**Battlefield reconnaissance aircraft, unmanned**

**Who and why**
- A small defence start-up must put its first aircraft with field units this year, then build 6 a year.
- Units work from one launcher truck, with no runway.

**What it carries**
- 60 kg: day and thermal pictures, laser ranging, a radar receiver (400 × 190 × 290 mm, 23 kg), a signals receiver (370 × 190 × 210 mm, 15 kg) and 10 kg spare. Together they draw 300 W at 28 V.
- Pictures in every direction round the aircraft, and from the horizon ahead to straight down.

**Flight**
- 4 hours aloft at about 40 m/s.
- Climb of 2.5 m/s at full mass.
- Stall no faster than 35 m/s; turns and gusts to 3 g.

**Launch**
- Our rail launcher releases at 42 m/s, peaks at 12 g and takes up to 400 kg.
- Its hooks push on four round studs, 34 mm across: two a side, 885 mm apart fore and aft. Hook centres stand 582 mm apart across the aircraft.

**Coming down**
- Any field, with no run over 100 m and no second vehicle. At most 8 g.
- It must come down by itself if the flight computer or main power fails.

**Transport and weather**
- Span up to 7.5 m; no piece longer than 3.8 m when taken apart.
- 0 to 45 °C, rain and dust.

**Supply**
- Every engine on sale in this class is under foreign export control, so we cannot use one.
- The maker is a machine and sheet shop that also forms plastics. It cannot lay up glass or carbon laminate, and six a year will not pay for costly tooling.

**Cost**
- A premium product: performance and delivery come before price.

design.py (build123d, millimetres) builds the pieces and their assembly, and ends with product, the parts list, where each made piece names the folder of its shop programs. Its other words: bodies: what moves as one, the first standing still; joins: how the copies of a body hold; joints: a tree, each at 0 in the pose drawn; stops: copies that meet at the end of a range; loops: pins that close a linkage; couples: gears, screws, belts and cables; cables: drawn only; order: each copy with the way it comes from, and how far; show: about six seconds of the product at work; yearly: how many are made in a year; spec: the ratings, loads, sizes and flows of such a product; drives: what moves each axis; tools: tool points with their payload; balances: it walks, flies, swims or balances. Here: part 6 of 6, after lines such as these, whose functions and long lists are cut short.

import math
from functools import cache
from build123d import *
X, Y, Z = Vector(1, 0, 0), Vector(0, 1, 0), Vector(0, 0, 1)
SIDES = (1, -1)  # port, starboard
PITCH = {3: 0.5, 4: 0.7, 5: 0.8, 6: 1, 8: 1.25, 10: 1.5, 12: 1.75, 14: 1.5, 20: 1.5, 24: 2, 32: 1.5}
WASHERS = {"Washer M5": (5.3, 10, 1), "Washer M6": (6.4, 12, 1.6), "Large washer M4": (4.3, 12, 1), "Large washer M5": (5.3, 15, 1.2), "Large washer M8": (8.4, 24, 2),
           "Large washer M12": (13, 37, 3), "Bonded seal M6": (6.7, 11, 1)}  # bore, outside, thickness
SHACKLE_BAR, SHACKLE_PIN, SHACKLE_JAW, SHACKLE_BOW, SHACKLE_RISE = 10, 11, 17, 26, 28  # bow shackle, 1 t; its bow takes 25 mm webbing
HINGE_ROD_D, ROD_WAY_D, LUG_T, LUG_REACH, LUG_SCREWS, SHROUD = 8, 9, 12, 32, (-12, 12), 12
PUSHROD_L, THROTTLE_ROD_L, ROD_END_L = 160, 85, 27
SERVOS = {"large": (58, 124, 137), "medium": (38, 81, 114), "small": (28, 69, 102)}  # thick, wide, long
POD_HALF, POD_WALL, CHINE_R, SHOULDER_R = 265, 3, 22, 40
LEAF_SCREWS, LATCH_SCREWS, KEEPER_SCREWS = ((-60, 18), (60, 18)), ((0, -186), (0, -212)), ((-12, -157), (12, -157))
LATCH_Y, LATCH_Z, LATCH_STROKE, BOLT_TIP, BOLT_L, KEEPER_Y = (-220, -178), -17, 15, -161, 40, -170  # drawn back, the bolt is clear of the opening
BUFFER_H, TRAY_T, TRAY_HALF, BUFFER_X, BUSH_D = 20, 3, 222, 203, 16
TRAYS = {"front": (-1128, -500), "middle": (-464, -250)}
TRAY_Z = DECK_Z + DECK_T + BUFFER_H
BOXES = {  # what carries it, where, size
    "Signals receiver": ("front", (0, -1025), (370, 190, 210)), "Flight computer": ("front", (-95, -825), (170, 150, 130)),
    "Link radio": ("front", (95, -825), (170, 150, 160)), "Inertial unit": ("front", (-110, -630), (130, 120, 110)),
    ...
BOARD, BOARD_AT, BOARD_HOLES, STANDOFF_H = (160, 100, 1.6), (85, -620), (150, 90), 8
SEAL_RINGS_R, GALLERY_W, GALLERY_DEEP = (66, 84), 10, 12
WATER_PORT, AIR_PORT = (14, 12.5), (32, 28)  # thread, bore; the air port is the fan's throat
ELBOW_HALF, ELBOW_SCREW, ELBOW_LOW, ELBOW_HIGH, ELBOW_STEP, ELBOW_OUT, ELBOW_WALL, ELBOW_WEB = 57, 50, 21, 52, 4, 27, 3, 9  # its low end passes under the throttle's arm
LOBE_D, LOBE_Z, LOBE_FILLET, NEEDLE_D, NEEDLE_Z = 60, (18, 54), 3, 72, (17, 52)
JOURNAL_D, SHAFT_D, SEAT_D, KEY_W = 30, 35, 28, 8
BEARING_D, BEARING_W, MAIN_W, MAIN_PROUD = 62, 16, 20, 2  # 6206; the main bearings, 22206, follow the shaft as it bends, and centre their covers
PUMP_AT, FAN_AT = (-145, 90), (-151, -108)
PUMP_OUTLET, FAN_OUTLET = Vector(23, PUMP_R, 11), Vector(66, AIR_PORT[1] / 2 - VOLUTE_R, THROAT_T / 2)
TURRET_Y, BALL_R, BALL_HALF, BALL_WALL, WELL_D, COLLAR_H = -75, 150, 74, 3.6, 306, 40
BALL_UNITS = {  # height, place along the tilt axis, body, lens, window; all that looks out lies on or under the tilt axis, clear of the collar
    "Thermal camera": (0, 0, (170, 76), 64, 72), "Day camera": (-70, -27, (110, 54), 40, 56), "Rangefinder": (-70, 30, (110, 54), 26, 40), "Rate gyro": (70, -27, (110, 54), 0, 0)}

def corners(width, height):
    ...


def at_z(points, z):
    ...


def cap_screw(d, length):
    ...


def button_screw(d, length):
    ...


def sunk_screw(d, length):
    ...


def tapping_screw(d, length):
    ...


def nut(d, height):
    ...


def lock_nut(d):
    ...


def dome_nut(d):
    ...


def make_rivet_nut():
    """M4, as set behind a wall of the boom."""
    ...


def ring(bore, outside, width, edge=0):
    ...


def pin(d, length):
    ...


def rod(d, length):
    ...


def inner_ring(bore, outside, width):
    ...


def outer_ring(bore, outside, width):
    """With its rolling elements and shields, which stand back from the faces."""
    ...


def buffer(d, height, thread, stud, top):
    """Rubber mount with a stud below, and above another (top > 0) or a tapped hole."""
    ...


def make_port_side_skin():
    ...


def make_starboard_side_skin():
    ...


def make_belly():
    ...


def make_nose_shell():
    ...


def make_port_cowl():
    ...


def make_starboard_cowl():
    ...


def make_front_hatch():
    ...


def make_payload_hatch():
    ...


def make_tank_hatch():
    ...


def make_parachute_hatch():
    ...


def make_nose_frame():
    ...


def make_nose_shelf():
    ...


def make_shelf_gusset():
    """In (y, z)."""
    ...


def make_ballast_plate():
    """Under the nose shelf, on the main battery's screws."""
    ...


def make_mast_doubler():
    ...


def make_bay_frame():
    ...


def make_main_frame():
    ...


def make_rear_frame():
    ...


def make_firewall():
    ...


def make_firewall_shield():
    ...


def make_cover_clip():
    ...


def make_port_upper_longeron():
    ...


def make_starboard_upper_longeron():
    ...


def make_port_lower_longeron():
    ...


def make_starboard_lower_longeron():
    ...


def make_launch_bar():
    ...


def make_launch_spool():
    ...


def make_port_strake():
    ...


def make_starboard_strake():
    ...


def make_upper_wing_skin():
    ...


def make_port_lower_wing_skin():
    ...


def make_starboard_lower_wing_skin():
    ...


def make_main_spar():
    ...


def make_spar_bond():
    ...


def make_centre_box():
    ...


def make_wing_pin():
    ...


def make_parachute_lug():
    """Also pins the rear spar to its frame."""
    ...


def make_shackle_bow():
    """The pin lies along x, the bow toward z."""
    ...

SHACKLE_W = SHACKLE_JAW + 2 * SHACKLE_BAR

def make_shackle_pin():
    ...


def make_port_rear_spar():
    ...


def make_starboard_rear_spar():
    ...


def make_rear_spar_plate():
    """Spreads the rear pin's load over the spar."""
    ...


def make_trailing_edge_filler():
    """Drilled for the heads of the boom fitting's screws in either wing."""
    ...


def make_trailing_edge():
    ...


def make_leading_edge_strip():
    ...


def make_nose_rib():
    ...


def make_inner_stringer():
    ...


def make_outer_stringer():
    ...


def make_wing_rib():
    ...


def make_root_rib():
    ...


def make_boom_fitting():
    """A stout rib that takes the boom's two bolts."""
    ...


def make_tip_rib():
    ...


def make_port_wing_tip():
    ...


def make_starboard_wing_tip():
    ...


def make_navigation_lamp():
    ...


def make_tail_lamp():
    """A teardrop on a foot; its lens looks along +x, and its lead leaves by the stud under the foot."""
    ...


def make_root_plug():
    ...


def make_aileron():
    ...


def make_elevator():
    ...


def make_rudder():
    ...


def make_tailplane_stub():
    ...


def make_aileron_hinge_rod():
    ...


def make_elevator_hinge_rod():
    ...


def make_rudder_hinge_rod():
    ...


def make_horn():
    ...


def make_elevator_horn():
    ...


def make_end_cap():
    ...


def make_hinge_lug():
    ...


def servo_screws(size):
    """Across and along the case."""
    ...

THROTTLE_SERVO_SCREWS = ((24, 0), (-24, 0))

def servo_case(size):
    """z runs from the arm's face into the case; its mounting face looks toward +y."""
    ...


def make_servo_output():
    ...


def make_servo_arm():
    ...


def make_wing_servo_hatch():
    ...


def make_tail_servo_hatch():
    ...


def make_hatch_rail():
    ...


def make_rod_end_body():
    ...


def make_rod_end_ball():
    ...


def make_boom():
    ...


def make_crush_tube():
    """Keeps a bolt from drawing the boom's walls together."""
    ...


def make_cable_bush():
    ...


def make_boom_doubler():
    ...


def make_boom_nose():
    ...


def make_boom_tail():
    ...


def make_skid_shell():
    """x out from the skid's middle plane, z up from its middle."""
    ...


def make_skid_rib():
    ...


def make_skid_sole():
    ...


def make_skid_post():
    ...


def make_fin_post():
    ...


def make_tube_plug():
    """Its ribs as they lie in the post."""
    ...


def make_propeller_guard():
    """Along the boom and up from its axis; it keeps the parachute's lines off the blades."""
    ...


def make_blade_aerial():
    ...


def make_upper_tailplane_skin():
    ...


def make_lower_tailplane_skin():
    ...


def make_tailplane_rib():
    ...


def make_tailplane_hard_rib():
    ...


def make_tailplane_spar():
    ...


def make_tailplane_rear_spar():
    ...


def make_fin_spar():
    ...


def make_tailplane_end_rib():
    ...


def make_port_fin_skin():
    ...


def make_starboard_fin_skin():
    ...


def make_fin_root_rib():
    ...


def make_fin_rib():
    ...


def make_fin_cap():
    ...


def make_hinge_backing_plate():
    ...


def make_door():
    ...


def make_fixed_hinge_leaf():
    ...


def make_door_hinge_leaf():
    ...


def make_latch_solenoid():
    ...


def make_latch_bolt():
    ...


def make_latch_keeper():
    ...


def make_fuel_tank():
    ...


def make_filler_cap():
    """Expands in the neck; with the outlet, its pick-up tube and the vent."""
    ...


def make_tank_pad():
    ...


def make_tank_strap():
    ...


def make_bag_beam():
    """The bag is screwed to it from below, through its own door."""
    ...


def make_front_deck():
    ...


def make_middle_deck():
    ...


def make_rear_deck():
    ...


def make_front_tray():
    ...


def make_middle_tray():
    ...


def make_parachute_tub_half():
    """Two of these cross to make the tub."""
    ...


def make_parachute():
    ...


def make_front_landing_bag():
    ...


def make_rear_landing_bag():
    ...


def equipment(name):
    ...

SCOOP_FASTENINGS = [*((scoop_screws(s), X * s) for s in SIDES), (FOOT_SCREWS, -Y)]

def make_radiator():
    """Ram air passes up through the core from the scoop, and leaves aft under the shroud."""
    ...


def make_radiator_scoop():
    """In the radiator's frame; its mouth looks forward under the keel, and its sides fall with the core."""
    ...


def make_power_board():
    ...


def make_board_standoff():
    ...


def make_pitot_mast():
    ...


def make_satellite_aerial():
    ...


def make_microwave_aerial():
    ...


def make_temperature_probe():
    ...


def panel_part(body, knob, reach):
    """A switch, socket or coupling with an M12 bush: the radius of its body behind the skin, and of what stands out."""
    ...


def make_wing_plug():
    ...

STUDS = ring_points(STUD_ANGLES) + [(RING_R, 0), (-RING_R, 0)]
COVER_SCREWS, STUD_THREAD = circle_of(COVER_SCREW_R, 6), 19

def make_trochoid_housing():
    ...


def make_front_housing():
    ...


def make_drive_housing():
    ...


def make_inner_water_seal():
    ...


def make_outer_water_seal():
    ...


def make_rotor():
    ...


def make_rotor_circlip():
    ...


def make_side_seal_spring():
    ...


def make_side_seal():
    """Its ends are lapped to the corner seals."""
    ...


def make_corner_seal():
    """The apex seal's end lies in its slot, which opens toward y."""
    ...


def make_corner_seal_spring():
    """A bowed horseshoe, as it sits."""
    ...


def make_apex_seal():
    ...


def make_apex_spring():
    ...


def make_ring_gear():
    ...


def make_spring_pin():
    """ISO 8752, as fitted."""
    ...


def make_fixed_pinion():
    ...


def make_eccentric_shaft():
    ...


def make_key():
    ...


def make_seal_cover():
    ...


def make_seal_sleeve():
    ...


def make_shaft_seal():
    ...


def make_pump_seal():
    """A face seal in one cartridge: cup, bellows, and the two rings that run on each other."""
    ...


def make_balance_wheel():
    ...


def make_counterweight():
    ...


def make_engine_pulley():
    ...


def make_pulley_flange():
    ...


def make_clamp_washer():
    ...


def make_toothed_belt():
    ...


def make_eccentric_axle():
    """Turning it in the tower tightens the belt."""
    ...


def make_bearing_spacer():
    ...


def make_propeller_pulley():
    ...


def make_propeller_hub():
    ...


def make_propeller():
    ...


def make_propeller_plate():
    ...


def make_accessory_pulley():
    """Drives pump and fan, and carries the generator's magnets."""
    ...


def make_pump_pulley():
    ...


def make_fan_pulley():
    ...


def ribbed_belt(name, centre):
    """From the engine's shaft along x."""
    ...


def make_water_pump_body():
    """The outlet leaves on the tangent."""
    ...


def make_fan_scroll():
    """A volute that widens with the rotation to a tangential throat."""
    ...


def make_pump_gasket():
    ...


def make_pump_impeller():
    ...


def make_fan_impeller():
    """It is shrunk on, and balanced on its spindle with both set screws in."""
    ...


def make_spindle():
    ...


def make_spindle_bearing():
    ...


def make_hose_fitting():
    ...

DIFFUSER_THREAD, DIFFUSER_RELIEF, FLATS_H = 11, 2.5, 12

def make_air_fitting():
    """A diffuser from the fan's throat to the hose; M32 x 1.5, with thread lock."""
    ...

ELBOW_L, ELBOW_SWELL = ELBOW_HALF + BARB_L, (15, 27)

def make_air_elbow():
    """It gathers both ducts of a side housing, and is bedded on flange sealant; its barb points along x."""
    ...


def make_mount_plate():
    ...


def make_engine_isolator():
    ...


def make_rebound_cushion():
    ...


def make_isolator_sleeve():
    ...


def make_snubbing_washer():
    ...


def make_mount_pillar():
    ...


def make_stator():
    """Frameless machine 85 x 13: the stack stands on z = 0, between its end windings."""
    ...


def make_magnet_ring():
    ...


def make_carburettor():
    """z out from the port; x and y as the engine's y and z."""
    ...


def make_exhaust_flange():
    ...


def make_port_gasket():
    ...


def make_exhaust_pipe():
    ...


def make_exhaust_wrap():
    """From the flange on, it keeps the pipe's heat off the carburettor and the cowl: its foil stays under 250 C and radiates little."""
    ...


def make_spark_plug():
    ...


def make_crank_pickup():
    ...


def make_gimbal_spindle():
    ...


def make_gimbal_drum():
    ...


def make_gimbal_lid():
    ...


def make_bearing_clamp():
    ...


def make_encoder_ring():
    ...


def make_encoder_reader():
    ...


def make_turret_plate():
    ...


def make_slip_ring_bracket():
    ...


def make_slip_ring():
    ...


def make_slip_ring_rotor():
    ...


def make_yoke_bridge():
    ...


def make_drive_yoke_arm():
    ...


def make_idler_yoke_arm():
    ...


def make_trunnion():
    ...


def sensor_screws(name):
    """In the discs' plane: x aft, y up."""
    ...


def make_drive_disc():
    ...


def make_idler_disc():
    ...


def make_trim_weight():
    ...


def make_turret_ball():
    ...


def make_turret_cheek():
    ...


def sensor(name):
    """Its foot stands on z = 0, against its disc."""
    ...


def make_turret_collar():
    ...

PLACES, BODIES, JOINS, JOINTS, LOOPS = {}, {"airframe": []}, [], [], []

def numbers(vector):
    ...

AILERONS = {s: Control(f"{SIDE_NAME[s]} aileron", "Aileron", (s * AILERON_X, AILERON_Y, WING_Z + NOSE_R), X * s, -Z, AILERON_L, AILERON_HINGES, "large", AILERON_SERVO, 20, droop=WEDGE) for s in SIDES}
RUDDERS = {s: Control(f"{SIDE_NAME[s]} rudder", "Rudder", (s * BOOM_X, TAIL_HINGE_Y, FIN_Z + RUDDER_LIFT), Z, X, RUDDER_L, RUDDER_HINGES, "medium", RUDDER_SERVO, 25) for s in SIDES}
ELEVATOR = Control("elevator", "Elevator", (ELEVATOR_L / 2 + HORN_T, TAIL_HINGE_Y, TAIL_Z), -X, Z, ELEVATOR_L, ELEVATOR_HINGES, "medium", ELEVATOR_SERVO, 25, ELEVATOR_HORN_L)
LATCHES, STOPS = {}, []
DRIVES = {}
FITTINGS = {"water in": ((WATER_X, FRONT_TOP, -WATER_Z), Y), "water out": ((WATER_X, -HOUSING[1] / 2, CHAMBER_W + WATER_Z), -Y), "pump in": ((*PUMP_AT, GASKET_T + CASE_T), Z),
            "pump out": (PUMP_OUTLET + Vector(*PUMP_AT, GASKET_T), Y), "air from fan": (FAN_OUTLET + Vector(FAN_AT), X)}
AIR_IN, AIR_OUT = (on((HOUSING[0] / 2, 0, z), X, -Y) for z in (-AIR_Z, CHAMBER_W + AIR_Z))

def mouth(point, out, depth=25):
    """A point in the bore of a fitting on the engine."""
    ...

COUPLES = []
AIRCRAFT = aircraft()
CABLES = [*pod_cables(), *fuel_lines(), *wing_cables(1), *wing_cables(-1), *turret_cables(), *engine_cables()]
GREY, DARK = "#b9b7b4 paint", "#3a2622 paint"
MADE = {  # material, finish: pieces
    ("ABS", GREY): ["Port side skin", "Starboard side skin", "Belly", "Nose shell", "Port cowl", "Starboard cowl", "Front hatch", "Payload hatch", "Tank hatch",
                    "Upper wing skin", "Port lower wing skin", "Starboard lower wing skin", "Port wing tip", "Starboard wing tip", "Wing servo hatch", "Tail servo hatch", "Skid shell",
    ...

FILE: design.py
STANDARD = {"Screw": "ISO4762", "Button screw": "ISO7380", "Countersunk screw": "ISO10642", "Set screw": "ISO4026", "Tapping screw": "TAPPING", "Dome nut": "DIN1587", "Thin nut": "ISO4035",
            "Lock nut": "ISO7040", "Washer": "ISO7089", "Threaded rod": "ROD", "Stud": "ROD", "Dowel": "ISO2338"}


def threads(points, out, d, depth, male=False, pitch=None):
    return [{"male": male, "d": d, "pitch": pitch or PITCH[d], "from": numbers(p), "to": numbers(Vector(p) - out * depth)} for p in points]


def stud(d, length, pitch=None):
    return threads([(0, 0, 0)], Z, d, length, True, pitch)


def bought(name, material, finish, grams, threads=None, **words):
    return {"bought": name, "material": material, "finish": finish, "grams": grams, **({"threads": threads} if threads else {}), **words}


def bearing_rings(name, sold_as, grams):
    return {f"{name} inner ring": bought(sold_as, "bearing steel", "steel", round(0.3 * grams)), f"{name} outer ring": bought(sold_as, "bearing steel", "steel", round(0.7 * grams))}


def servo_parts(size, sold_as, grams):
    holes = threads(at_z(THROTTLE_SERVO_SCREWS, SERVOS[size][2]), Z, 5, 10) if size == "small" else threads([(x, SERVOS[size][0] / 2, z) for x, z in servo_screws(size)], Y, 5, 9)
    return {f"{size.title()} servo case": bought(sold_as, "aluminium", "black anodised aluminium", grams - 30, holes), f"{size.title()} servo output": bought(sold_as, "steel", "steel", 30, OUTPUT_THREAD)}


def machine_parts(name, sold_as):
    return {f"{name} stator": bought(sold_as, "laminated silicon steel and copper", "copper", 332), f"{name} rotor": bought(sold_as, "steel ring with neodymium magnets", "nickel", 120)}


OUTPUT_THREAD = threads([(0, 0, 0.1)], -Z, 5, 11.9)

BOX_DATA = {  # as sold, grams
    "Signals receiver": ("radio intelligence receiver 28 V 90 W", 15000), "Radar receiver": ("radar intelligence receiver 28 V 90 W", 23000),
    "Flight computer": ("flight control computer 28 V 35 W", 5000), "Link radio": ("microwave and UHF command link radio 28 V 60 W", 6000),
    "Inertial unit": ("inertial and satellite navigation unit 28 V 15 W", 3000), "Air data unit": ("air data unit 28 V 3 W", 1000), "Turret drive": ("two-axis stabilising servo drive 28 V 10 A", 900),
    "Recovery battery": ("nickel-metal-hydride battery 24 V 3 Ah, 20 sub-C cells, with fuse", 1500),
    "Main battery": ("lithium iron phosphate aircraft battery 25.6 V 32 Ah, 8 cells, with protection and balancing board, thermistor, heater and 30 A fuse", 14000),
    "Video transmitter": ("microwave video transmitter 28 V 80 W", 5000), "Ignition unit": ("twin capacitor-discharge ignition unit 28 V 1 A", 500),
    "Regulator": ("three-phase rectifier and switching regulator, 30 to 70 V in, 28 V 25 A", 600), "Oil tank": ("oil tank 0.9 l with metering pump 28 V", 800),
    "Header tank": ("coolant header tank 0.4 l with pressure cap 1 bar", 300), "Radiator": ("aluminium radiator 410 x 320 x 40 with shroud", 4300),
    "Recovery controller": ("recovery sequencer with watchdog, 18 to 32 V 2 W", 300), "Fuel pump": ("petrol pump 28 V 0.6 A, 40 l/h at 0.3 bar, with filter and shut-off valve", 450)}
HINGE, LATCH, ROD_END = "aluminium butt hinge 160 x 56 with 150 degree stop", "solenoid bolt 18 to 30 V 1 A, 15 mm stroke, 40 N, spring return", "female rod end M5, right-hand, bore 5, 5.3 kN"
ENCODER, SLIP_RING, SPINDLE = "absolute ring encoder 41 with reader, 18 bit, 5 V", "capsule slip ring 22 mm, 24 ways, 10 A, with a video channel", "integral shaft water pump bearing 12 x 30 x 112"
FAN_SPINDLE = "high-speed integral shaft bearing 12 x 30 x 112, ceramic balls, shielded, 45000 rpm"
CARBURETTOR = "diaphragm carburettor, 30 mm bore, with air filter"
BOUGHT = {
    **{name: bought(sold_as, "aluminium", "aluminium" if name == "Radiator" else "#30343a paint", grams, threads(at_z(corners(*(v - 20 for v in BOXES[name][2][:2])), 0), -Z, 5, 12))
       for name, (sold_as, grams) in BOX_DATA.items()},
    **servo_parts("large", "rotary servo actuator 28 V, 17 N m, 150 deg/s", 1360), **servo_parts("medium", "rotary servo actuator 28 V, 9 N m, 160 deg/s", 1270),
    **servo_parts("small", "rotary servo actuator 28 V, 5 N m, 150 deg/s", 370), **machine_parts("Gimbal", "frameless torque motor kit 85 x 13, 28 V, 0.39 N m/A, 1.4 N m at 3.6 A"),
    **machine_parts("Generator", "frameless generator kit 85 x 13, 7 V at 1000 rpm, 25 A"),
    **bearing_rings("Output bearing", "thin-section ball bearing 6812-2RS, 60 x 78 x 10", 105), **bearing_rings("Rear bearing", "thin-section ball bearing 6810-2RS, 50 x 65 x 7", 52),
    **bearing_rings("Main bearing", "spherical roller bearing 22206 E C3, 30 x 62 x 20", 290), **bearing_rings("Propeller bearing", "ball bearing 6206-2RS C3, 30 x 62 x 16", 200),
    "Idler bearing inner ring": {"bought": "BEARING 6805"}, "Idler bearing outer ring": {"bought": "BEARING 6805"},
    "Needle bearing": bought("needle roller bearing NK60/35, 60 x 72 x 35", "bearing steel", "steel", 258),
    "Spar bond": bought("elastic polyurethane adhesive, a bed 44 x 1 along the spar", "polyurethane rubber", "black rubber", 160),
    "Hinge bush": bought("wrapped plain bush 8 x 10 x 12", "steel, bronze and PTFE", "bronze", 3),
    "Cable bush": bought("cable bush 14 x 16 x 8", "PA6", "black plastic", 0.5),
    **{f"Large washer M{d}": bought(f"large washer ISO {norm} M{d}", "steel", "zinc steel", grams) for d, norm, grams in ((4, 7093, 0.8), (5, 7093, 1.5), (8, 7093, 6), (12, 7093, 22))},
    "Bonded seal M6": bought("bonded seal M6, 6.7 x 11 x 1, nitrile, 400 bar", "zinc steel", "zinc steel", 0.35),
    "Rivet nut": bought("steel rivet nut M4 with flat head, as set in a 2 mm wall", "zinc steel", "zinc steel", 1.4, threads([(0, 0, -5.5)], Z, 4, 4.5)),
    "Spring pin": bought("slotted spring pin ISO 8752 3 x 16, heavy duty, 6.32 kN", "spring steel", "blackened steel", 0.5),
    "Tube plug": bought("ribbed plug for tube 25.4 x 2", "LDPE", "grey plastic", 3),
    "Rotor circlip": bought("bore circlip DIN 472 72 x 2.5, groove 75 x 2.65", "spring steel", "blackened steel", 20),
    "Rod end body": bought(ROD_END, "zinc steel", "zinc steel", 12.2, threads([(0, 0, -ROD_END_L)], -Z, 5, 11)), "Rod end ball": bought(ROD_END, "bearing steel", "chrome", 3.8),
    "Fixed hinge leaf": bought(HINGE, "aluminium", GREY, 60, threads([(x, y, 4) for x, y in LEAF_SCREWS], Z, 4, 4)),
    "Door hinge leaf": bought(HINGE, "aluminium", GREY, 50, threads([(x, -y, 4) for x, y in LEAF_SCREWS], Z, 4, 4)),
    "Latch solenoid": bought(LATCH, "steel", "zinc steel", 210, threads(at_z(LATCH_SCREWS, -POD_WALL), Z, 4, 7)), "Latch bolt": bought(LATCH, "steel", "steel", 17),
    "Encoder reader": bought(ENCODER, "zinc die casting", "zinc", 32), "Encoder ring": bought(ENCODER, "mild steel S235", "blackened steel", 112, threads([(0, 13.5, 14)], Y, 4, 6)),
    "Slip ring": bought(SLIP_RING, "aluminium", "black plastic", 45), "Slip ring rotor": bought(SLIP_RING, "brass", "brass", 15),
    "Spindle": bought(SPINDLE, "bearing steel", "steel", 99), "Spindle bearing": bought(SPINDLE, "bearing steel", "steel", 125),
    "Fan spindle": bought(FAN_SPINDLE, "bearing steel", "steel", 99), "Fan spindle bearing": bought(FAN_SPINDLE, "bearing steel", "steel", 125),
    "Carburettor": bought(CARBURETTOR, "aluminium", "aluminium", 420), "Throttle spindle": bought(CARBURETTOR, "steel", "steel", 30, OUTPUT_THREAD),
    "Spark plug": bought("surface-gap spark plug M10 x 1", "steel and ceramic", "white", 40, stud(10, 24, 1)),
    "Crank pickup": bought("inductive speed pickup M8", "steel", "steel", 25, stud(8, 12)),
    "Hose fitting": bought("hose fitting M14 x 1.5 with O-ring, for 14 mm hose", "aluminium", "aluminium", 12, stud(14, 10)),
    "Exhaust wrap": bought("exhaust blanket, 6 mm microporous silica in stainless foil, 1000 C, with lacing wire", "silica fibre", "stainless steel", 110),
    "Shaft seal": bought("shaft seal 40 x 52 x 6", "rubber FKM", "black rubber", 10),
    "Pump seal": bought("mechanical face seal for water pumps 12 x 30 x 12, carbon on silicon carbide", "rubber FKM", "black rubber", 12),
    "Corner seal spring": bought("corner seal spring 11 mm for rotary engines, free height 2.2", "spring steel", "steel", 0.1, flexible=True),
    "Inner water seal": bought("O-ring 158 x 2", "rubber FKM", "black rubber", 3), "Outer water seal": bought("O-ring 194 x 2", "rubber FKM", "black rubber", 4),
    "Key": bought("parallel key DIN 6885 A 8 x 7 x 45", "steel C45", "steel", 19),
    "Toothed belt": bought("timing belt 680-8M-36, carbon cord", "rubber", "black rubber", 130),
    "Pump belt": bought("elastic ribbed belt 4 PJ 550", "rubber EPDM", "black rubber", 18), "Fan belt": bought("elastic ribbed belt 4 PJ 577", "rubber EPDM", "black rubber", 19),
    "Engine isolator": bought("load cushion for a two-piece through-bolted mount, 50 x 34 free, spigot 32, 60 Shore A", "rubber CR", "black rubber", 75),
    "Rebound cushion": bought("rebound cushion for a two-piece through-bolted mount, 50 x 22.5 free, 60 Shore A", "rubber CR", "black rubber", 45),
    "Rubber buffer": bought("rubber buffer mount 30 x 20 M8, two studs 20 mm", "rubber NR", "black rubber", 50, stud(8, 20) + threads([(0, 0, BUFFER_H)], -Z, 8, 20, True)),
    "Board standoff": bought("hexagon standoff M3 x 8, male and female", "brass", "brass", 2, stud(3, 6) + threads([(0, 0, STANDOFF_H)], Z, 3, 6)),
    "Filler cap": bought("expanding tank stopper 32 mm with vent and pick-up", "rubber NBR", "black rubber", 110),
    "Parachute": bought("packed recovery parachute for 400 kg, pressed to 346 x 346 x 335, with sprung pilot chute and release", "nylon", "orange fabric", 21000),
    "Front landing bag": bought("packed landing bag with inflator 28 V, front", "coated nylon", "dark grey fabric", 6000),
    "Rear landing bag": bought("packed landing bag with inflator 28 V, rear", "coated nylon", "dark grey fabric", 8000),
    "Pitot mast": bought("pitot-static mast M12 x 1", "aluminium", "white paint", 260, stud(12, 16, 1)),
    "Satellite aerial": bought("satellite navigation aerial M12 x 1", "plastic", "white plastic", 110, stud(12, 16, 1)),
    "Temperature probe": bought("air temperature probe Pt100 M8", "stainless steel", "steel", 60, stud(8, 14)),
    "Blade aerial": bought("UHF blade aerial", "glass laminate", GREY, 320),
    "Microwave aerial": bought("microwave stub aerial M12 x 1, 50 ohm", "plastic", GREY, 90, stud(12, 16, 1)),
    **{name: bought(f"{sold_as}, M12 x 1", "steel", "chrome", grams, threads([(0, 0, 11)], Z, 12, 11, True, 1)) for name, sold_as, grams in (
        ("Ignition switch", "locking toggle switch 28 V 10 A", 30), ("Arming switch", "key switch 28 V 10 A", 35), ("Master switch", "locking toggle switch 28 V 30 A", 45),
        ("Ground power socket", "panel socket 28 V 16 A with cap", 30), ("Fuel coupling", "self-sealing panel coupling for 8 mm petrol hose", 40))},
    "Shackle bow": bought("bow of a screw pin shackle 10 mm, 1 t", "alloy steel", "zinc steel", 105, threads([(-SHACKLE_W / 2, 0, 0)], -X, SHACKLE_PIN, SHACKLE_BAR, pitch=1.5)),
    "Shackle pin": bought("screw pin of a shackle 10 mm, 1 t, with locking wire", "alloy steel", "zinc steel", 38, threads([(0, 0, -SHACKLE_W)], -Z, SHACKLE_PIN, SHACKLE_BAR + 2, True, 1.5)),
    "Wing plug": bought("push-pull connector pair, 12 ways, 10 A, and one coaxial contact", "aluminium", "chrome", 70),
    "Port navigation lamp": bought("LED navigation lamp 28 V 2 W, red", "PC", "red plastic", 50), "Starboard navigation lamp": bought("LED navigation lamp 28 V 2 W, green", "PC", "green plastic", 50),
    "Tail lamp": bought("LED navigation lamp 28 V 2 W, white", "PC", "white plastic", 45),
    **{name: bought(sold_as, "aluminium", "black anodised aluminium", grams, threads([(x, 0, 0) for x, _ in sensor_screws(name)], -Z, 5, 10)) for name, sold_as, grams in (
        ("Thermal camera", "cooled thermal camera 28 V 20 W", 2200), ("Day camera", "zoom camera block 28 V 5 W", 600), ("Rangefinder", "eye-safe laser rangefinder 28 V 8 W", 700),
        ("Rate gyro", "two-axis fibre-optic rate gyro 28 V 6 W", 800))},
    "Thermal camera window": bought("germanium window 72 x 3, hard carbon and anti-reflection coated", "germanium", "dark tinted glass", 65),
    "Day camera window": bought("optical window 56 x 3", "glass", "dark tinted glass", 20), "Rangefinder window": bought("optical window 40 x 3", "glass", "dark tinted glass", 10),
}
BOUGHT["Radiator"]["threads"] += [thread for points, out in SCOOP_FASTENINGS for thread in threads(points, out, 5, 12)]
PIECES = {name: {"folder": name.lower().replace(" ", "_"), "material": material, "finish": finish} for (material, finish), names in MADE.items() for name in names}
PIECES["Apex spring"]["flexible"] = PIECES["Side seal spring"]["flexible"] = True
PIECES["Drive housing"]["threads"] = threads(at_z(STUDS, GALLERY_DEEP), -Z, 6, STUD_THREAD)
PIECES["Fan scroll"]["threads"] = threads([FAN_OUTLET], X, AIR_PORT[0], 12)
PIECES["Air fitting"]["threads"] = threads([(0, 0, -DIFFUSER_RELIEF)], Z, AIR_PORT[0], DIFFUSER_THREAD - DIFFUSER_RELIEF, True)
PIECES |= BOUGHT
PIECES |= {name: {"bought": f"{STANDARD[kind]} {size}"} for name in PLACES if name not in PIECES for kind, size in [name.split(",")[0].rsplit(" ", 1)]}
CONTROLS = [(AILERONS[s], 17, 34, 150) for s in SIDES] + [(ELEVATOR, 13.5, 25, 105)] + [(RUDDERS[s], 9, 17, 160) for s in SIDES]  # N m rated and peak, degrees a second


def copies(piece, name):
    return [place * piece for place in PLACES[name]]


if __name__ == "__main__":
    assembly = Compound(children=[
        *copies(make_port_lower_longeron(), "Port lower longeron"),  # Port lower longeron
        *copies(make_nose_frame(), "Nose frame"),  # Nose frame
        *copies(make_bay_frame(), "Bay frame"),  # Bay frame
        *copies(make_main_frame(), "Main frame"),  # Main frame
        *copies(make_rear_frame(), "Rear frame"),  # Rear frame
        *copies(make_firewall(), "Firewall"),  # Firewall
        *copies(make_starboard_lower_longeron(), "Starboard lower longeron"),  # Starboard lower longeron
        *copies(make_firewall_shield(), "Firewall shield"),  # Firewall shield
        *copies(make_cable_bush(), "Cable bush"),  # Cable bush
        *copies(make_cover_clip(), "Cover clip"),  # Cover clip
        *copies(equipment("Ignition unit"), "Ignition unit"),  # Ignition unit
        *copies(equipment("Regulator"), "Regulator"),  # Regulator
        *copies(equipment("Oil tank"), "Oil tank"),  # Oil tank
        *copies(equipment("Header tank"), "Header tank"),  # Header tank
        *copies(equipment("Fuel pump"), "Fuel pump"),  # Fuel pump
        *copies(make_radiator(), "Radiator"),  # Radiator
        *copies(make_radiator_scoop(), "Radiator scoop"),  # Radiator scoop
        *copies(equipment("Video transmitter"), "Video transmitter"),  # Video transmitter
        *copies(make_nose_shelf(), "Nose shelf"),  # Nose shelf
        *copies(make_shelf_gusset(), "Shelf gusset"),  # Shelf gusset
        *copies(equipment("Radar receiver"), "Radar receiver"),  # Radar receiver
        *copies(equipment("Main battery"), "Main battery"),  # Main battery
        *copies(make_ballast_plate(), "Ballast plate"),  # Ballast plate
        *copies(make_drive_housing(), "Drive housing"),  # Drive housing
        *copies(make_fixed_pinion(), "Fixed pinion"),  # Fixed pinion
        *copies(make_eccentric_shaft(), "Eccentric shaft"),  # Eccentric shaft
        *copies(inner_ring(JOURNAL_D, BEARING_D, MAIN_W), "Main bearing inner ring"),  # Main bearing inner ring
        *copies(outer_ring(JOURNAL_D, BEARING_D, MAIN_W), "Main bearing outer ring"),  # Main bearing outer ring
        *copies(make_seal_cover(), "Seal cover"),  # Seal cover
        *copies(make_shaft_seal(), "Shaft seal"),  # Shaft seal
        *copies(make_seal_sleeve(), "Seal sleeve"),  # Seal sleeve
        *copies(make_inner_water_seal(), "Inner water seal"),  # Inner water seal
        *copies(make_outer_water_seal(), "Outer water seal"),  # Outer water seal
        *copies(make_rotor(), "Rotor"),  # Rotor
        *copies(ring(LOBE_D + 0.04, NEEDLE_D, NEEDLE_Z[1] - NEEDLE_Z[0], 0.5), "Needle bearing"),  # Needle bearing
        *copies(make_rotor_circlip(), "Rotor circlip"),  # Rotor circlip
        *copies(make_ring_gear(), "Ring gear"),  # Ring gear
        *copies(make_spring_pin(), "Spring pin"),  # Spring pin
        *copies(make_corner_seal_spring(), "Corner seal spring"),  # Corner seal spring
        *copies(make_corner_seal(), "Corner seal"),  # Corner seal
        *copies(make_side_seal_spring(), "Side seal spring"),  # Side seal spring
        *copies(make_side_seal(), "Side seal"),  # Side seal
        *copies(make_apex_spring(), "Apex spring"),  # Apex spring
        *copies(make_apex_seal(), "Apex seal"),  # Apex seal
        *copies(make_trochoid_housing(), "Trochoid housing"),  # Trochoid housing
        *copies(make_front_housing(), "Front housing"),  # Front housing
        *copies(make_key(), "Key"),  # Key
        *copies(make_counterweight(), "Counterweight"),  # Counterweight
        *copies(make_accessory_pulley(), "Accessory pulley"),  # Accessory pulley
        *copies(make_mount_pillar(), "Mount pillar"),  # Mount pillar
        *copies(make_spindle(), "Spindle"),  # Spindle
        *copies(make_spindle_bearing(), "Spindle bearing"),  # Spindle bearing
        *copies(make_spindle(), "Fan spindle"),  # Fan spindle
        *copies(make_spindle_bearing(), "Fan spindle bearing"),  # Fan spindle bearing
        *copies(make_pump_seal(), "Pump seal"),  # Pump seal
        *copies(make_pump_impeller(), "Pump impeller"),  # Pump impeller
        *copies(make_pump_gasket(), "Pump gasket"),  # Pump gasket
        *copies(make_water_pump_body(), "Water pump body"),  # Water pump body
        *copies(make_pump_pulley(), "Pump pulley"),  # Pump pulley
        *copies(ribbed_belt("pump", PUMP_AT), "Pump belt"),  # Pump belt
        *copies(make_fan_impeller(), "Fan impeller"),  # Fan impeller
        *copies(make_fan_scroll(), "Fan scroll"),  # Fan scroll
        *copies(make_fan_pulley(), "Fan pulley"),  # Fan pulley
        *copies(ribbed_belt("fan", FAN_AT), "Fan belt"),  # Fan belt
        *copies(make_hose_fitting(), "Hose fitting"),  # Hose fitting
        *copies(make_air_fitting(), "Air fitting"),  # Air fitting
        *copies(make_air_elbow(), "Air elbow"),  # Air elbow
        *copies(make_spark_plug(), "Spark plug"),  # Spark plug
        *copies(make_port_gasket(), "Port gasket"),  # Port gasket
        *copies(make_exhaust_flange(), "Exhaust flange"),  # Exhaust flange
        *copies(make_exhaust_pipe(), "Exhaust pipe"),  # Exhaust pipe
        *copies(make_exhaust_wrap(), "Exhaust wrap"),  # Exhaust wrap
        *copies(make_carburettor(), "Carburettor"),  # Carburettor
        *copies(make_servo_output(), "Throttle spindle"),  # Throttle spindle
        *copies(servo_case("small"), "Small servo case"),  # Small servo case
        *copies(make_servo_output(), "Small servo output"),  # Small servo output
        *copies(make_servo_arm(), "Servo arm"),  # Servo arm
        *copies(make_rod_end_body(), "Rod end body"),  # Rod end body
        *copies(make_rod_end_ball(), "Rod end ball"),  # Rod end ball
        *copies(make_crank_pickup(), "Crank pickup"),  # Crank pickup
        *copies(make_balance_wheel(), "Balance wheel"),  # Balance wheel
        *copies(make_engine_pulley(), "Engine pulley"),  # Engine pulley
        *copies(make_eccentric_axle(), "Eccentric axle"),  # Eccentric axle
        *copies(make_clamp_washer(), "Clamp washer"),  # Clamp washer
        *copies(inner_ring(JOURNAL_D, BEARING_D, BEARING_W), "Propeller bearing inner ring"),  # Propeller bearing inner ring
        *copies(outer_ring(JOURNAL_D, BEARING_D, BEARING_W), "Propeller bearing outer ring"),  # Propeller bearing outer ring
        *copies(make_bearing_spacer(), "Bearing spacer"),  # Bearing spacer
        *copies(make_propeller_pulley(), "Propeller pulley"),  # Propeller pulley
        *copies(make_toothed_belt(), "Toothed belt"),  # Toothed belt
        *copies(make_pulley_flange(), "Pulley flange"),  # Pulley flange
        *copies(make_propeller_hub(), "Propeller hub"),  # Propeller hub
        *copies(make_mount_plate(), "Mount plate"),  # Mount plate
        *copies(make_engine_isolator(), "Engine isolator"),  # Engine isolator
        *copies(make_isolator_sleeve(), "Isolator sleeve"),  # Isolator sleeve
        *copies(make_rebound_cushion(), "Rebound cushion"),  # Rebound cushion
        *copies(make_snubbing_washer(), "Snubbing washer"),  # Snubbing washer
        *copies(make_stator(), "Generator stator"),  # Generator stator
        *copies(make_magnet_ring(), "Generator rotor"),  # Generator rotor
        *copies(make_tank_strap(), "Tank strap"),  # Tank strap
        *copies(make_tank_pad(), "Tank pad"),  # Tank pad
        *copies(make_fuel_tank(), "Fuel tank"),  # Fuel tank
        *copies(make_filler_cap(), "Filler cap"),  # Filler cap
        *copies(make_front_deck(), "Front deck"),  # Front deck
        *copies(make_microwave_aerial(), "Microwave aerial"),  # Microwave aerial
        *copies(buffer(30, BUFFER_H, 8, 20, 20), "Rubber buffer"),  # Rubber buffer
        *copies(make_front_landing_bag(), "Front landing bag"),  # Front landing bag
        *copies(make_middle_deck(), "Middle deck"),  # Middle deck
        *copies(make_rear_deck(), "Rear deck"),  # Rear deck
        *copies(make_parachute_tub_half(), "Parachute tub half"),  # Parachute tub half
        *copies(make_bag_beam(), "Bag beam"),  # Bag beam
        *copies(make_rear_landing_bag(), "Rear landing bag"),  # Rear landing bag
        *copies(make_front_tray(), "Front tray"),  # Front tray
        *copies(equipment("Signals receiver"), "Signals receiver"),  # Signals receiver
        *copies(equipment("Flight computer"), "Flight computer"),  # Flight computer
        *copies(equipment("Link radio"), "Link radio"),  # Link radio
        *copies(equipment("Inertial unit"), "Inertial unit"),  # Inertial unit
        *copies(make_board_standoff(), "Board standoff"),  # Board standoff
        *copies(make_power_board(), "Power board"),  # Power board
        *copies(make_middle_tray(), "Middle tray"),  # Middle tray
        *copies(equipment("Air data unit"), "Air data unit"),  # Air data unit
        *copies(equipment("Turret drive"), "Turret drive"),  # Turret drive
        *copies(equipment("Recovery battery"), "Recovery battery"),  # Recovery battery
        *copies(equipment("Recovery controller"), "Recovery controller"),  # Recovery controller
        *copies(make_centre_box(), "Centre box"),  # Centre box
        *copies(make_port_upper_longeron(), "Port upper longeron"),  # Port upper longeron
        *copies(make_starboard_upper_longeron(), "Starboard upper longeron"),  # Starboard upper longeron
        *copies(make_belly(), "Belly"),  # Belly
        *copies(make_door(), "Door"),  # Door
        *copies(make_latch_keeper(), "Latch keeper"),  # Latch keeper
        *copies(make_fixed_hinge_leaf(), "Fixed hinge leaf"),  # Fixed hinge leaf
        *copies(make_door_hinge_leaf(), "Door hinge leaf"),  # Door hinge leaf
        *copies(make_latch_solenoid(), "Latch solenoid"),  # Latch solenoid
        *copies(make_latch_bolt(), "Latch bolt"),  # Latch bolt
        *copies(make_turret_collar(), "Turret collar"),  # Turret collar
        *copies(make_temperature_probe(), "Temperature probe"),  # Temperature probe
        *copies(make_port_strake(), "Port strake"),  # Port strake
        *copies(make_starboard_strake(), "Starboard strake"),  # Starboard strake
        *copies(make_port_side_skin(), "Port side skin"),  # Port side skin
        *copies(make_wing_plug(), "Wing plug"),  # Wing plug
        *copies(panel_part(10, 3, 28), "Ignition switch"),  # Ignition switch
        *copies(panel_part(10, 5, 16), "Arming switch"),  # Arming switch
        *copies(panel_part(12, 3, 28), "Master switch"),  # Master switch
        *copies(panel_part(9, 5.5, 18), "Ground power socket"),  # Ground power socket
        *copies(panel_part(9, 5.5, 22), "Fuel coupling"),  # Fuel coupling
        *copies(make_starboard_side_skin(), "Starboard side skin"),  # Starboard side skin
        *copies(make_launch_bar(), "Launch bar"),  # Launch bar
        *copies(make_launch_spool(), "Launch spool"),  # Launch spool
        *copies(make_port_lower_wing_skin(), "Port lower wing skin"),  # Port lower wing skin
        *copies(make_hatch_rail(), "Hatch rail"),  # Hatch rail
        *copies(make_leading_edge_strip(), "Leading edge strip"),  # Leading edge strip
        *copies(make_spar_bond(), "Spar bond"),  # Spar bond
        *copies(make_main_spar(), "Main spar"),  # Main spar
        *copies(make_port_rear_spar(), "Port rear spar"),  # Port rear spar
        *copies(make_hinge_lug(), "Hinge lug"),  # Hinge lug
        *copies(ring(HINGE_ROD_D + 0.04, 10, LUG_T), "Hinge bush"),  # Hinge bush
        *copies(make_hinge_backing_plate(), "Hinge backing plate"),  # Hinge backing plate
        *copies(make_rear_spar_plate(), "Rear spar plate"),  # Rear spar plate
        *copies(make_inner_stringer(), "Inner stringer"),  # Inner stringer
        *copies(make_outer_stringer(), "Outer stringer"),  # Outer stringer
        *copies(make_nose_rib(), "Nose rib"),  # Nose rib
        *copies(make_root_rib(), "Root rib"),  # Root rib
        *copies(make_wing_rib(), "Wing rib"),  # Wing rib
        *copies(make_boom_fitting(), "Boom fitting"),  # Boom fitting
        *copies(make_trailing_edge_filler(), "Trailing edge filler"),  # Trailing edge filler
        *copies(make_upper_wing_skin(), "Upper wing skin"),  # Upper wing skin
        *copies(make_trailing_edge(), "Trailing edge"),  # Trailing edge
        *copies(servo_case("large"), "Large servo case"),  # Large servo case
        *copies(make_servo_output(), "Large servo output"),  # Large servo output
        *copies(make_wing_servo_hatch(), "Wing servo hatch"),  # Wing servo hatch
        *copies(make_aileron(), "Aileron"),  # Aileron
        *copies(make_root_plug(), "Root plug"),  # Root plug
        *copies(make_horn(), "Horn"),  # Horn
        *copies(make_aileron_hinge_rod(), "Aileron hinge rod"),  # Aileron hinge rod
        *copies(make_end_cap(), "End cap"),  # End cap
        *copies(make_tip_rib(), "Tip rib"),  # Tip rib
        *copies(make_port_wing_tip(), "Port wing tip"),  # Port wing tip
        *copies(make_navigation_lamp(), "Port navigation lamp"),  # Port navigation lamp
        *copies(make_wing_pin(), "Wing pin"),  # Wing pin
        *copies(make_parachute_lug(), "Parachute lug"),  # Parachute lug
        *copies(make_shackle_bow(), "Shackle bow"),  # Shackle bow
        *copies(make_shackle_pin(), "Shackle pin"),  # Shackle pin
        *copies(make_boom(), "Boom"),  # Boom
        *copies(make_boom_doubler(), "Boom doubler"),  # Boom doubler
        *copies(make_boom_nose(), "Boom nose"),  # Boom nose
        *copies(make_boom_tail(), "Boom tail"),  # Boom tail
        *copies(make_rivet_nut(), "Rivet nut"),  # Rivet nut
        *copies(make_blade_aerial(), "Blade aerial"),  # Blade aerial
        *copies(make_crush_tube(), "Crush tube"),  # Crush tube
        *copies(make_propeller_guard(), "Propeller guard"),  # Propeller guard
        *copies(make_skid_shell(), "Skid shell"),  # Skid shell
        *copies(make_skid_rib(), "Skid rib"),  # Skid rib
        *copies(make_skid_sole(), "Skid sole"),  # Skid sole
        *copies(make_skid_post(), "Skid post"),  # Skid post
        *copies(make_starboard_lower_wing_skin(), "Starboard lower wing skin"),  # Starboard lower wing skin
        *copies(make_starboard_rear_spar(), "Starboard rear spar"),  # Starboard rear spar
        *copies(make_starboard_wing_tip(), "Starboard wing tip"),  # Starboard wing tip
        *copies(make_navigation_lamp(), "Starboard navigation lamp"),  # Starboard navigation lamp
        *copies(make_tail_lamp(), "Tail lamp"),  # Tail lamp
        *copies(make_tailplane_spar(), "Tailplane spar"),  # Tailplane spar
        *copies(make_tailplane_rib(), "Tailplane rib"),  # Tailplane rib
        *copies(make_tailplane_hard_rib(), "Tailplane hard rib"),  # Tailplane hard rib
        *copies(make_lower_tailplane_skin(), "Lower tailplane skin"),  # Lower tailplane skin
        *copies(make_tailplane_rear_spar(), "Tailplane rear spar"),  # Tailplane rear spar
        *copies(make_upper_tailplane_skin(), "Upper tailplane skin"),  # Upper tailplane skin
        *copies(servo_case("medium"), "Medium servo case"),  # Medium servo case
        *copies(make_servo_output(), "Medium servo output"),  # Medium servo output
        *copies(make_tail_servo_hatch(), "Tail servo hatch"),  # Tail servo hatch
        *copies(make_elevator(), "Elevator"),  # Elevator
        *copies(make_elevator_horn(), "Elevator horn"),  # Elevator horn
        *copies(make_elevator_hinge_rod(), "Elevator hinge rod"),  # Elevator hinge rod
        *copies(make_tailplane_end_rib(), "Tailplane end rib"),  # Tailplane end rib
        *copies(make_tailplane_stub(), "Tailplane stub"),  # Tailplane stub
        *copies(make_port_fin_skin(), "Port fin skin"),  # Port fin skin
        *copies(make_fin_spar(), "Fin spar"),  # Fin spar
        *copies(make_fin_root_rib(), "Fin root rib"),  # Fin root rib
        *copies(make_fin_rib(), "Fin rib"),  # Fin rib
        *copies(make_fin_post(), "Fin post"),  # Fin post
        *copies(make_tube_plug(), "Tube plug"),  # Tube plug
        *copies(make_starboard_fin_skin(), "Starboard fin skin"),  # Starboard fin skin
        *copies(make_fin_cap(), "Fin cap"),  # Fin cap
        *copies(make_rudder(), "Rudder"),  # Rudder
        *copies(make_rudder_hinge_rod(), "Rudder hinge rod"),  # Rudder hinge rod
        *copies(make_gimbal_spindle(), "Gimbal spindle"),  # Gimbal spindle
        *copies(inner_ring(60, 78, 10), "Output bearing inner ring"),  # Output bearing inner ring
        *copies(outer_ring(60, 78, 10), "Output bearing outer ring"),  # Output bearing outer ring
        *copies(make_gimbal_drum(), "Gimbal drum"),  # Gimbal drum
        *copies(make_stator(), "Gimbal stator"),  # Gimbal stator
        *copies(make_magnet_ring(), "Gimbal rotor"),  # Gimbal rotor
        *copies(make_gimbal_lid(), "Gimbal lid"),  # Gimbal lid
        *copies(inner_ring(50, 65, 7), "Rear bearing inner ring"),  # Rear bearing inner ring
        *copies(outer_ring(50, 65, 7), "Rear bearing outer ring"),  # Rear bearing outer ring
        *copies(make_bearing_clamp(), "Bearing clamp"),  # Bearing clamp
        *copies(make_encoder_reader(), "Encoder reader"),  # Encoder reader
        *copies(make_encoder_ring(), "Encoder ring"),  # Encoder ring
        *copies(make_drive_disc(), "Drive disc"),  # Drive disc
        *copies(make_trim_weight(), "Trim weight"),  # Trim weight
        *copies(make_turret_ball(), "Turret ball"),  # Turret ball
        *copies(make_idler_disc(), "Idler disc"),  # Idler disc
        *copies(make_trunnion(), "Trunnion"),  # Trunnion
        *copies(sensor("Thermal camera"), "Thermal camera"),  # Thermal camera
        *copies(ring(0, BALL_UNITS["Thermal camera"][4], 3), "Thermal camera window"),  # Thermal camera window
        *copies(sensor("Day camera"), "Day camera"),  # Day camera
        *copies(ring(0, BALL_UNITS["Day camera"][4], 3), "Day camera window"),  # Day camera window
        *copies(sensor("Rangefinder"), "Rangefinder"),  # Rangefinder
        *copies(ring(0, BALL_UNITS["Rangefinder"][4], 3), "Rangefinder window"),  # Rangefinder window
        *copies(sensor("Rate gyro"), "Rate gyro"),  # Rate gyro
        *copies(inner_ring(25, 37, 7), "Idler bearing inner ring"),  # Idler bearing inner ring
        *copies(outer_ring(25, 37, 7), "Idler bearing outer ring"),  # Idler bearing outer ring
        *copies(make_idler_yoke_arm(), "Idler yoke arm"),  # Idler yoke arm
        *copies(make_drive_yoke_arm(), "Drive yoke arm"),  # Drive yoke arm
        *copies(make_yoke_bridge(), "Yoke bridge"),  # Yoke bridge
        *copies(make_turret_cheek(), "Turret cheek"),  # Turret cheek
        *copies(make_turret_plate(), "Turret plate"),  # Turret plate
        *copies(make_slip_ring_bracket(), "Slip ring bracket"),  # Slip ring bracket
        *copies(make_slip_ring(), "Slip ring"),  # Slip ring
        *copies(make_slip_ring_rotor(), "Slip ring rotor"),  # Slip ring rotor
        *copies(make_parachute(), "Parachute"),  # Parachute
        *copies(make_front_hatch(), "Front hatch"),  # Front hatch
        *copies(make_mast_doubler(), "Mast doubler"),  # Mast doubler
        *copies(make_pitot_mast(), "Pitot mast"),  # Pitot mast
        *copies(make_payload_hatch(), "Payload hatch"),  # Payload hatch
        *copies(make_satellite_aerial(), "Satellite aerial"),  # Satellite aerial
        *copies(make_tank_hatch(), "Tank hatch"),  # Tank hatch
        *copies(make_parachute_hatch(), "Parachute hatch"),  # Parachute hatch
        *copies(make_nose_shell(), "Nose shell"),  # Nose shell
        *copies(make_port_cowl(), "Port cowl"),  # Port cowl
        *copies(make_starboard_cowl(), "Starboard cowl"),  # Starboard cowl
        *copies(make_propeller(), "Propeller"),  # Propeller
        *copies(make_propeller_plate(), "Propeller plate"),  # Propeller plate
        *copies(ring(*WASHERS["Bonded seal M6"]), "Bonded seal M6"),  # Bonded seal M6
        *copies(button_screw(4, 12), "Button screw M4x12, nylon patch"),  # Button screw M4x12, nylon patch
        *copies(button_screw(4, 16), "Button screw M4x16, nylon patch"),  # Button screw M4x16, nylon patch
        *copies(button_screw(4, 25), "Button screw M4x25, nylon patch"),  # Button screw M4x25, nylon patch
        *copies(button_screw(4, 8), "Button screw M4x8, nylon patch"),  # Button screw M4x8, nylon patch
        *copies(button_screw(5, 10), "Button screw M5x10, nylon patch"),  # Button screw M5x10, nylon patch
        *copies(button_screw(5, 16), "Button screw M5x16"),  # Button screw M5x16
        *copies(button_screw(5, 16), "Button screw M5x16, nylon patch"),  # Button screw M5x16, nylon patch
        *copies(sunk_screw(3, 10), "Countersunk screw M3x10, thread lock"),  # Countersunk screw M3x10, thread lock
        *copies(dome_nut(6), "Dome nut M6, thread lock"),  # Dome nut M6, thread lock
        *copies(pin(8, 20), "Dowel 8x20"),  # Dowel 8x20
        *copies(pin(8, 28), "Dowel 8x28"),  # Dowel 8x28
        *copies(ring(*WASHERS["Large washer M12"]), "Large washer M12"),  # Large washer M12
        *copies(ring(*WASHERS["Large washer M4"]), "Large washer M4"),  # Large washer M4
        *copies(ring(*WASHERS["Large washer M5"]), "Large washer M5"),  # Large washer M5

        *copies(ring(*WASHERS["Large washer M8"]), "Large washer M8"),  # Large washer M8
        *copies(lock_nut(12), "Lock nut M12"),  # Lock nut M12
        *copies(lock_nut(5), "Lock nut M5"),  # Lock nut M5
        *copies(lock_nut(6), "Lock nut M6"),  # Lock nut M6
        *copies(lock_nut(8), "Lock nut M8"),  # Lock nut M8
        *copies(cap_screw(10, 90), "Screw M10x90, thread lock"),  # Screw M10x90, thread lock
        *copies(cap_screw(3, 16), "Screw M3x16, thread lock"),  # Screw M3x16, thread lock
        *copies(cap_screw(3, 6), "Screw M3x6, thread lock"),  # Screw M3x6, thread lock
        *copies(cap_screw(4, 16), "Screw M4x16, nylon patch"),  # Screw M4x16, nylon patch
        *copies(cap_screw(4, 8), "Screw M4x8, thread lock"),  # Screw M4x8, thread lock
        *copies(cap_screw(5, 10), "Screw M5x10, thread lock"),  # Screw M5x10, thread lock
        *copies(cap_screw(5, 12), "Screw M5x12, thread lock"),  # Screw M5x12, thread lock
        *copies(cap_screw(5, 16), "Screw M5x16, thread lock"),  # Screw M5x16, thread lock
        *copies(cap_screw(5, 20), "Screw M5x20"),  # Screw M5x20
        *copies(cap_screw(5, 20), "Screw M5x20, thread lock"),  # Screw M5x20, thread lock
        *copies(cap_screw(5, 25), "Screw M5x25, thread lock"),  # Screw M5x25, thread lock
        *copies(cap_screw(5, 30), "Screw M5x30, thread lock"),  # Screw M5x30, thread lock
        *copies(cap_screw(5, 35), "Screw M5x35, thread lock"),  # Screw M5x35, thread lock
        *copies(cap_screw(5, 40), "Screw M5x40, thread lock"),  # Screw M5x40, thread lock
        *copies(cap_screw(5, 45), "Screw M5x45, thread lock"),  # Screw M5x45, thread lock
        *copies(cap_screw(5, 60), "Screw M5x60, thread lock"),  # Screw M5x60, thread lock
        *copies(cap_screw(5, 8), "Screw M5x8, thread lock"),  # Screw M5x8, thread lock
        *copies(cap_screw(6, 16), "Screw M6x16, thread lock"),  # Screw M6x16, thread lock
        *copies(cap_screw(6, 20), "Screw M6x20, thread lock"),  # Screw M6x20, thread lock
        *copies(cap_screw(6, 25), "Screw M6x25, thread lock"),  # Screw M6x25, thread lock
        *copies(cap_screw(6, 95), "Screw M6x95"),  # Screw M6x95
        *copies(cap_screw(8, 20), "Screw M8x20, thread lock"),  # Screw M8x20, thread lock
        *copies(cap_screw(8, 25), "Screw M8x25, thread lock"),  # Screw M8x25, thread lock
        *copies(cap_screw(8, 35), "Screw M8x35, thread lock"),  # Screw M8x35, thread lock
        *copies(cap_screw(8, 50), "Screw M8x50, thread lock"),  # Screw M8x50, thread lock
        *copies(cap_screw(8, 90), "Screw M8x90, thread lock"),  # Screw M8x90, thread lock
        *copies(rod(4, 4), "Set screw M4x4, thread lock"),  # Set screw M4x4, thread lock
        *copies(rod(4, 6), "Set screw M4x6, thread lock"),  # Set screw M4x6, thread lock
        *copies(rod(6, 150), "Stud M6x150"),  # Stud M6x150
        *copies(tapping_screw(3.9, 13), "Tapping screw 3.9x13"),  # Tapping screw 3.9x13
        *copies(nut(12, 6), "Thin nut M12x1"),  # Thin nut M12x1
        *copies(nut(20, 10), "Thin nut M20x1.5, thread lock"),  # Thin nut M20x1.5, thread lock
        *copies(nut(5, 2.5), "Thin nut M5"),  # Thin nut M5
        *copies(rod(5, 125), "Threaded rod M5x125"),  # Threaded rod M5x125
        *copies(rod(5, 50), "Threaded rod M5x50"),  # Threaded rod M5x50
        *copies(ring(*WASHERS["Washer M5"]), "Washer M5"),  # Washer M5
        *copies(ring(*WASHERS["Washer M6"]), "Washer M6"),  # Washer M6
    ])

product = {
    "name": "Fixed-wing reconnaissance UAV",
    "yearly": 6,
    "balances": True,
    "pieces": PIECES,
    "bodies": BODIES,
    "joins": JOINS,
    "joints": JOINTS,
    "stops": STOPS,
    "loops": LOOPS,
    "couples": COUPLES,
    "drives": [
        {"joint": "engine shaft", "by": DRIVES["engine shaft"], "rated": 49, "peak": 49, "speed": 48000},
        {"joint": "throttle", "by": DRIVES["throttle"], "rated": 5, "peak": 11, "speed": 150},
        *({"joint": control.name, "by": control.by, "rated": rated, "peak": peak, "speed": speed} for control, rated, peak, speed in CONTROLS),
        *({"joint": name, "by": DRIVES[name], "rated": 1.4, "peak": 3.9, "speed": 60} for name in ("turret pan", "turret tilt")),
        *({"joint": f"{name} latch", "by": by, "rated": 40, "peak": 40, "speed": 200} for name, by in LATCHES.items())],
    # The payload is 60 kg: 50 are drawn, and the middle tray is to take the rest, but has neither room nor fixings for it yet. The aircraft balances at 29 % of the chord
    "tools": [{"on": "Thermal camera window-1", "at": [0, TURRET_Y - BALL_R, BALL_R], "payload_kg": 0},
              {"on": "Middle tray-1", "at": [0, TRAYS["middle"][1] - 40, TRAY_Z], "payload_kg": 10}],
    # Main bus, 28 V: generator and regulator (25 A), main battery (25.6 V, 32 Ah, floating at 3.5 V a cell, through the master switch) and ground power meet on the power board, whose fused outlets are:
    #   avionics, 7.5 A: flight computer and link radio; the computer feeds the inertial and air data units, which read the aerial, pitot mast and probe
    #   payload, 15 A: signals and radar receivers, video transmitter and turret drive; the drive runs the pan motor and reads its encoder directly,
    #     and reaches the tilt motor, its encoder, the gyro and the three sensors through the slip ring
    #   port and starboard, 10 A each: through the wing plug to the aileron servo and lamp, and down the boom to the rudder and elevator servos (own drivers, serial bus) and the tail lamp
    #   engine, 5 A: throttle servo, oil pump and, through the crew's cut-off switch, the fuel pump and the ignition unit, which reads the crank pickup and fires both plugs
    # Coaxial leads join the link radio to the aerial on the hatch and to both blades, and the video transmitter to the slip ring and to the aerial under the deck
    # Recovery rail, 5 A: diodes take it from the bus or from its own 24 V battery (charged on the ground), whichever is higher, to the arming switch. It feeds the recovery controller, which works
    #   the board's switches for the engine's stop, the three latches and two inflators: on command, or by itself when the flight computer's heartbeat ends
    "cables": CABLES,
    "order": AIRCRAFT.steps,
    "show": [
        {"move": {"throttle": 35, "engine shaft": 1260, "elevator": 22}, "seconds": 1, "steady": True},
        {"move": {"engine shaft": 2520, "elevator": -10, "port aileron": 20, "starboard aileron": 20, "port rudder": 22, "starboard rudder": 22, "turret tilt": -45, "turret pan": -70}, "seconds": 1.2, "steady": True},
        {"move": {"engine shaft": 3780, "elevator": 0, "port aileron": -20, "starboard aileron": -20, "port rudder": -22, "starboard rudder": -22, "turret tilt": -95, "turret pan": 90}, "seconds": 1.6, "steady": True},
        {"move": {"engine shaft": 4410, "throttle": -35, "port aileron": 0, "starboard aileron": 0, "port rudder": 0, "starboard rudder": 0, "turret tilt": 0, "turret pan": 0}, "seconds": 1.2},
        {"move": {f"{name} latch": LATCH_STROKE for name in LATCHES}, "seconds": 0.2},
        {"move": {f"{name} door": 140 for name in LATCHES}, "seconds": 1}],
    "spec": {"grams": 305000, "size": [6640, 4620, None], "volts": 28,  # 255 kg empty, with 50 kg of the payload
             # The water has glycol and a rust inhibitor in it; hoses join engine, radiator and pump, and fan and engine
             "flows": [{"of": "water", "bar": 1, "in": mouth(*FITTINGS["water in"]), "out": mouth(*FITTINGS["water out"]), "bore": 8},
                       {"of": "water", "bar": 1, "in": mouth(*FITTINGS["pump in"]), "out": mouth(*FITTINGS["pump out"]), "bore": 8},
                       {"of": "air", "bar": 0.19, "in": mouth(AIR_IN.position + X * ELBOW_OUT, -Y, ELBOW_L - 5), "out": mouth(AIR_OUT.position + X * ELBOW_OUT, -Y, ELBOW_L - 5), "bore": 8}]},
}
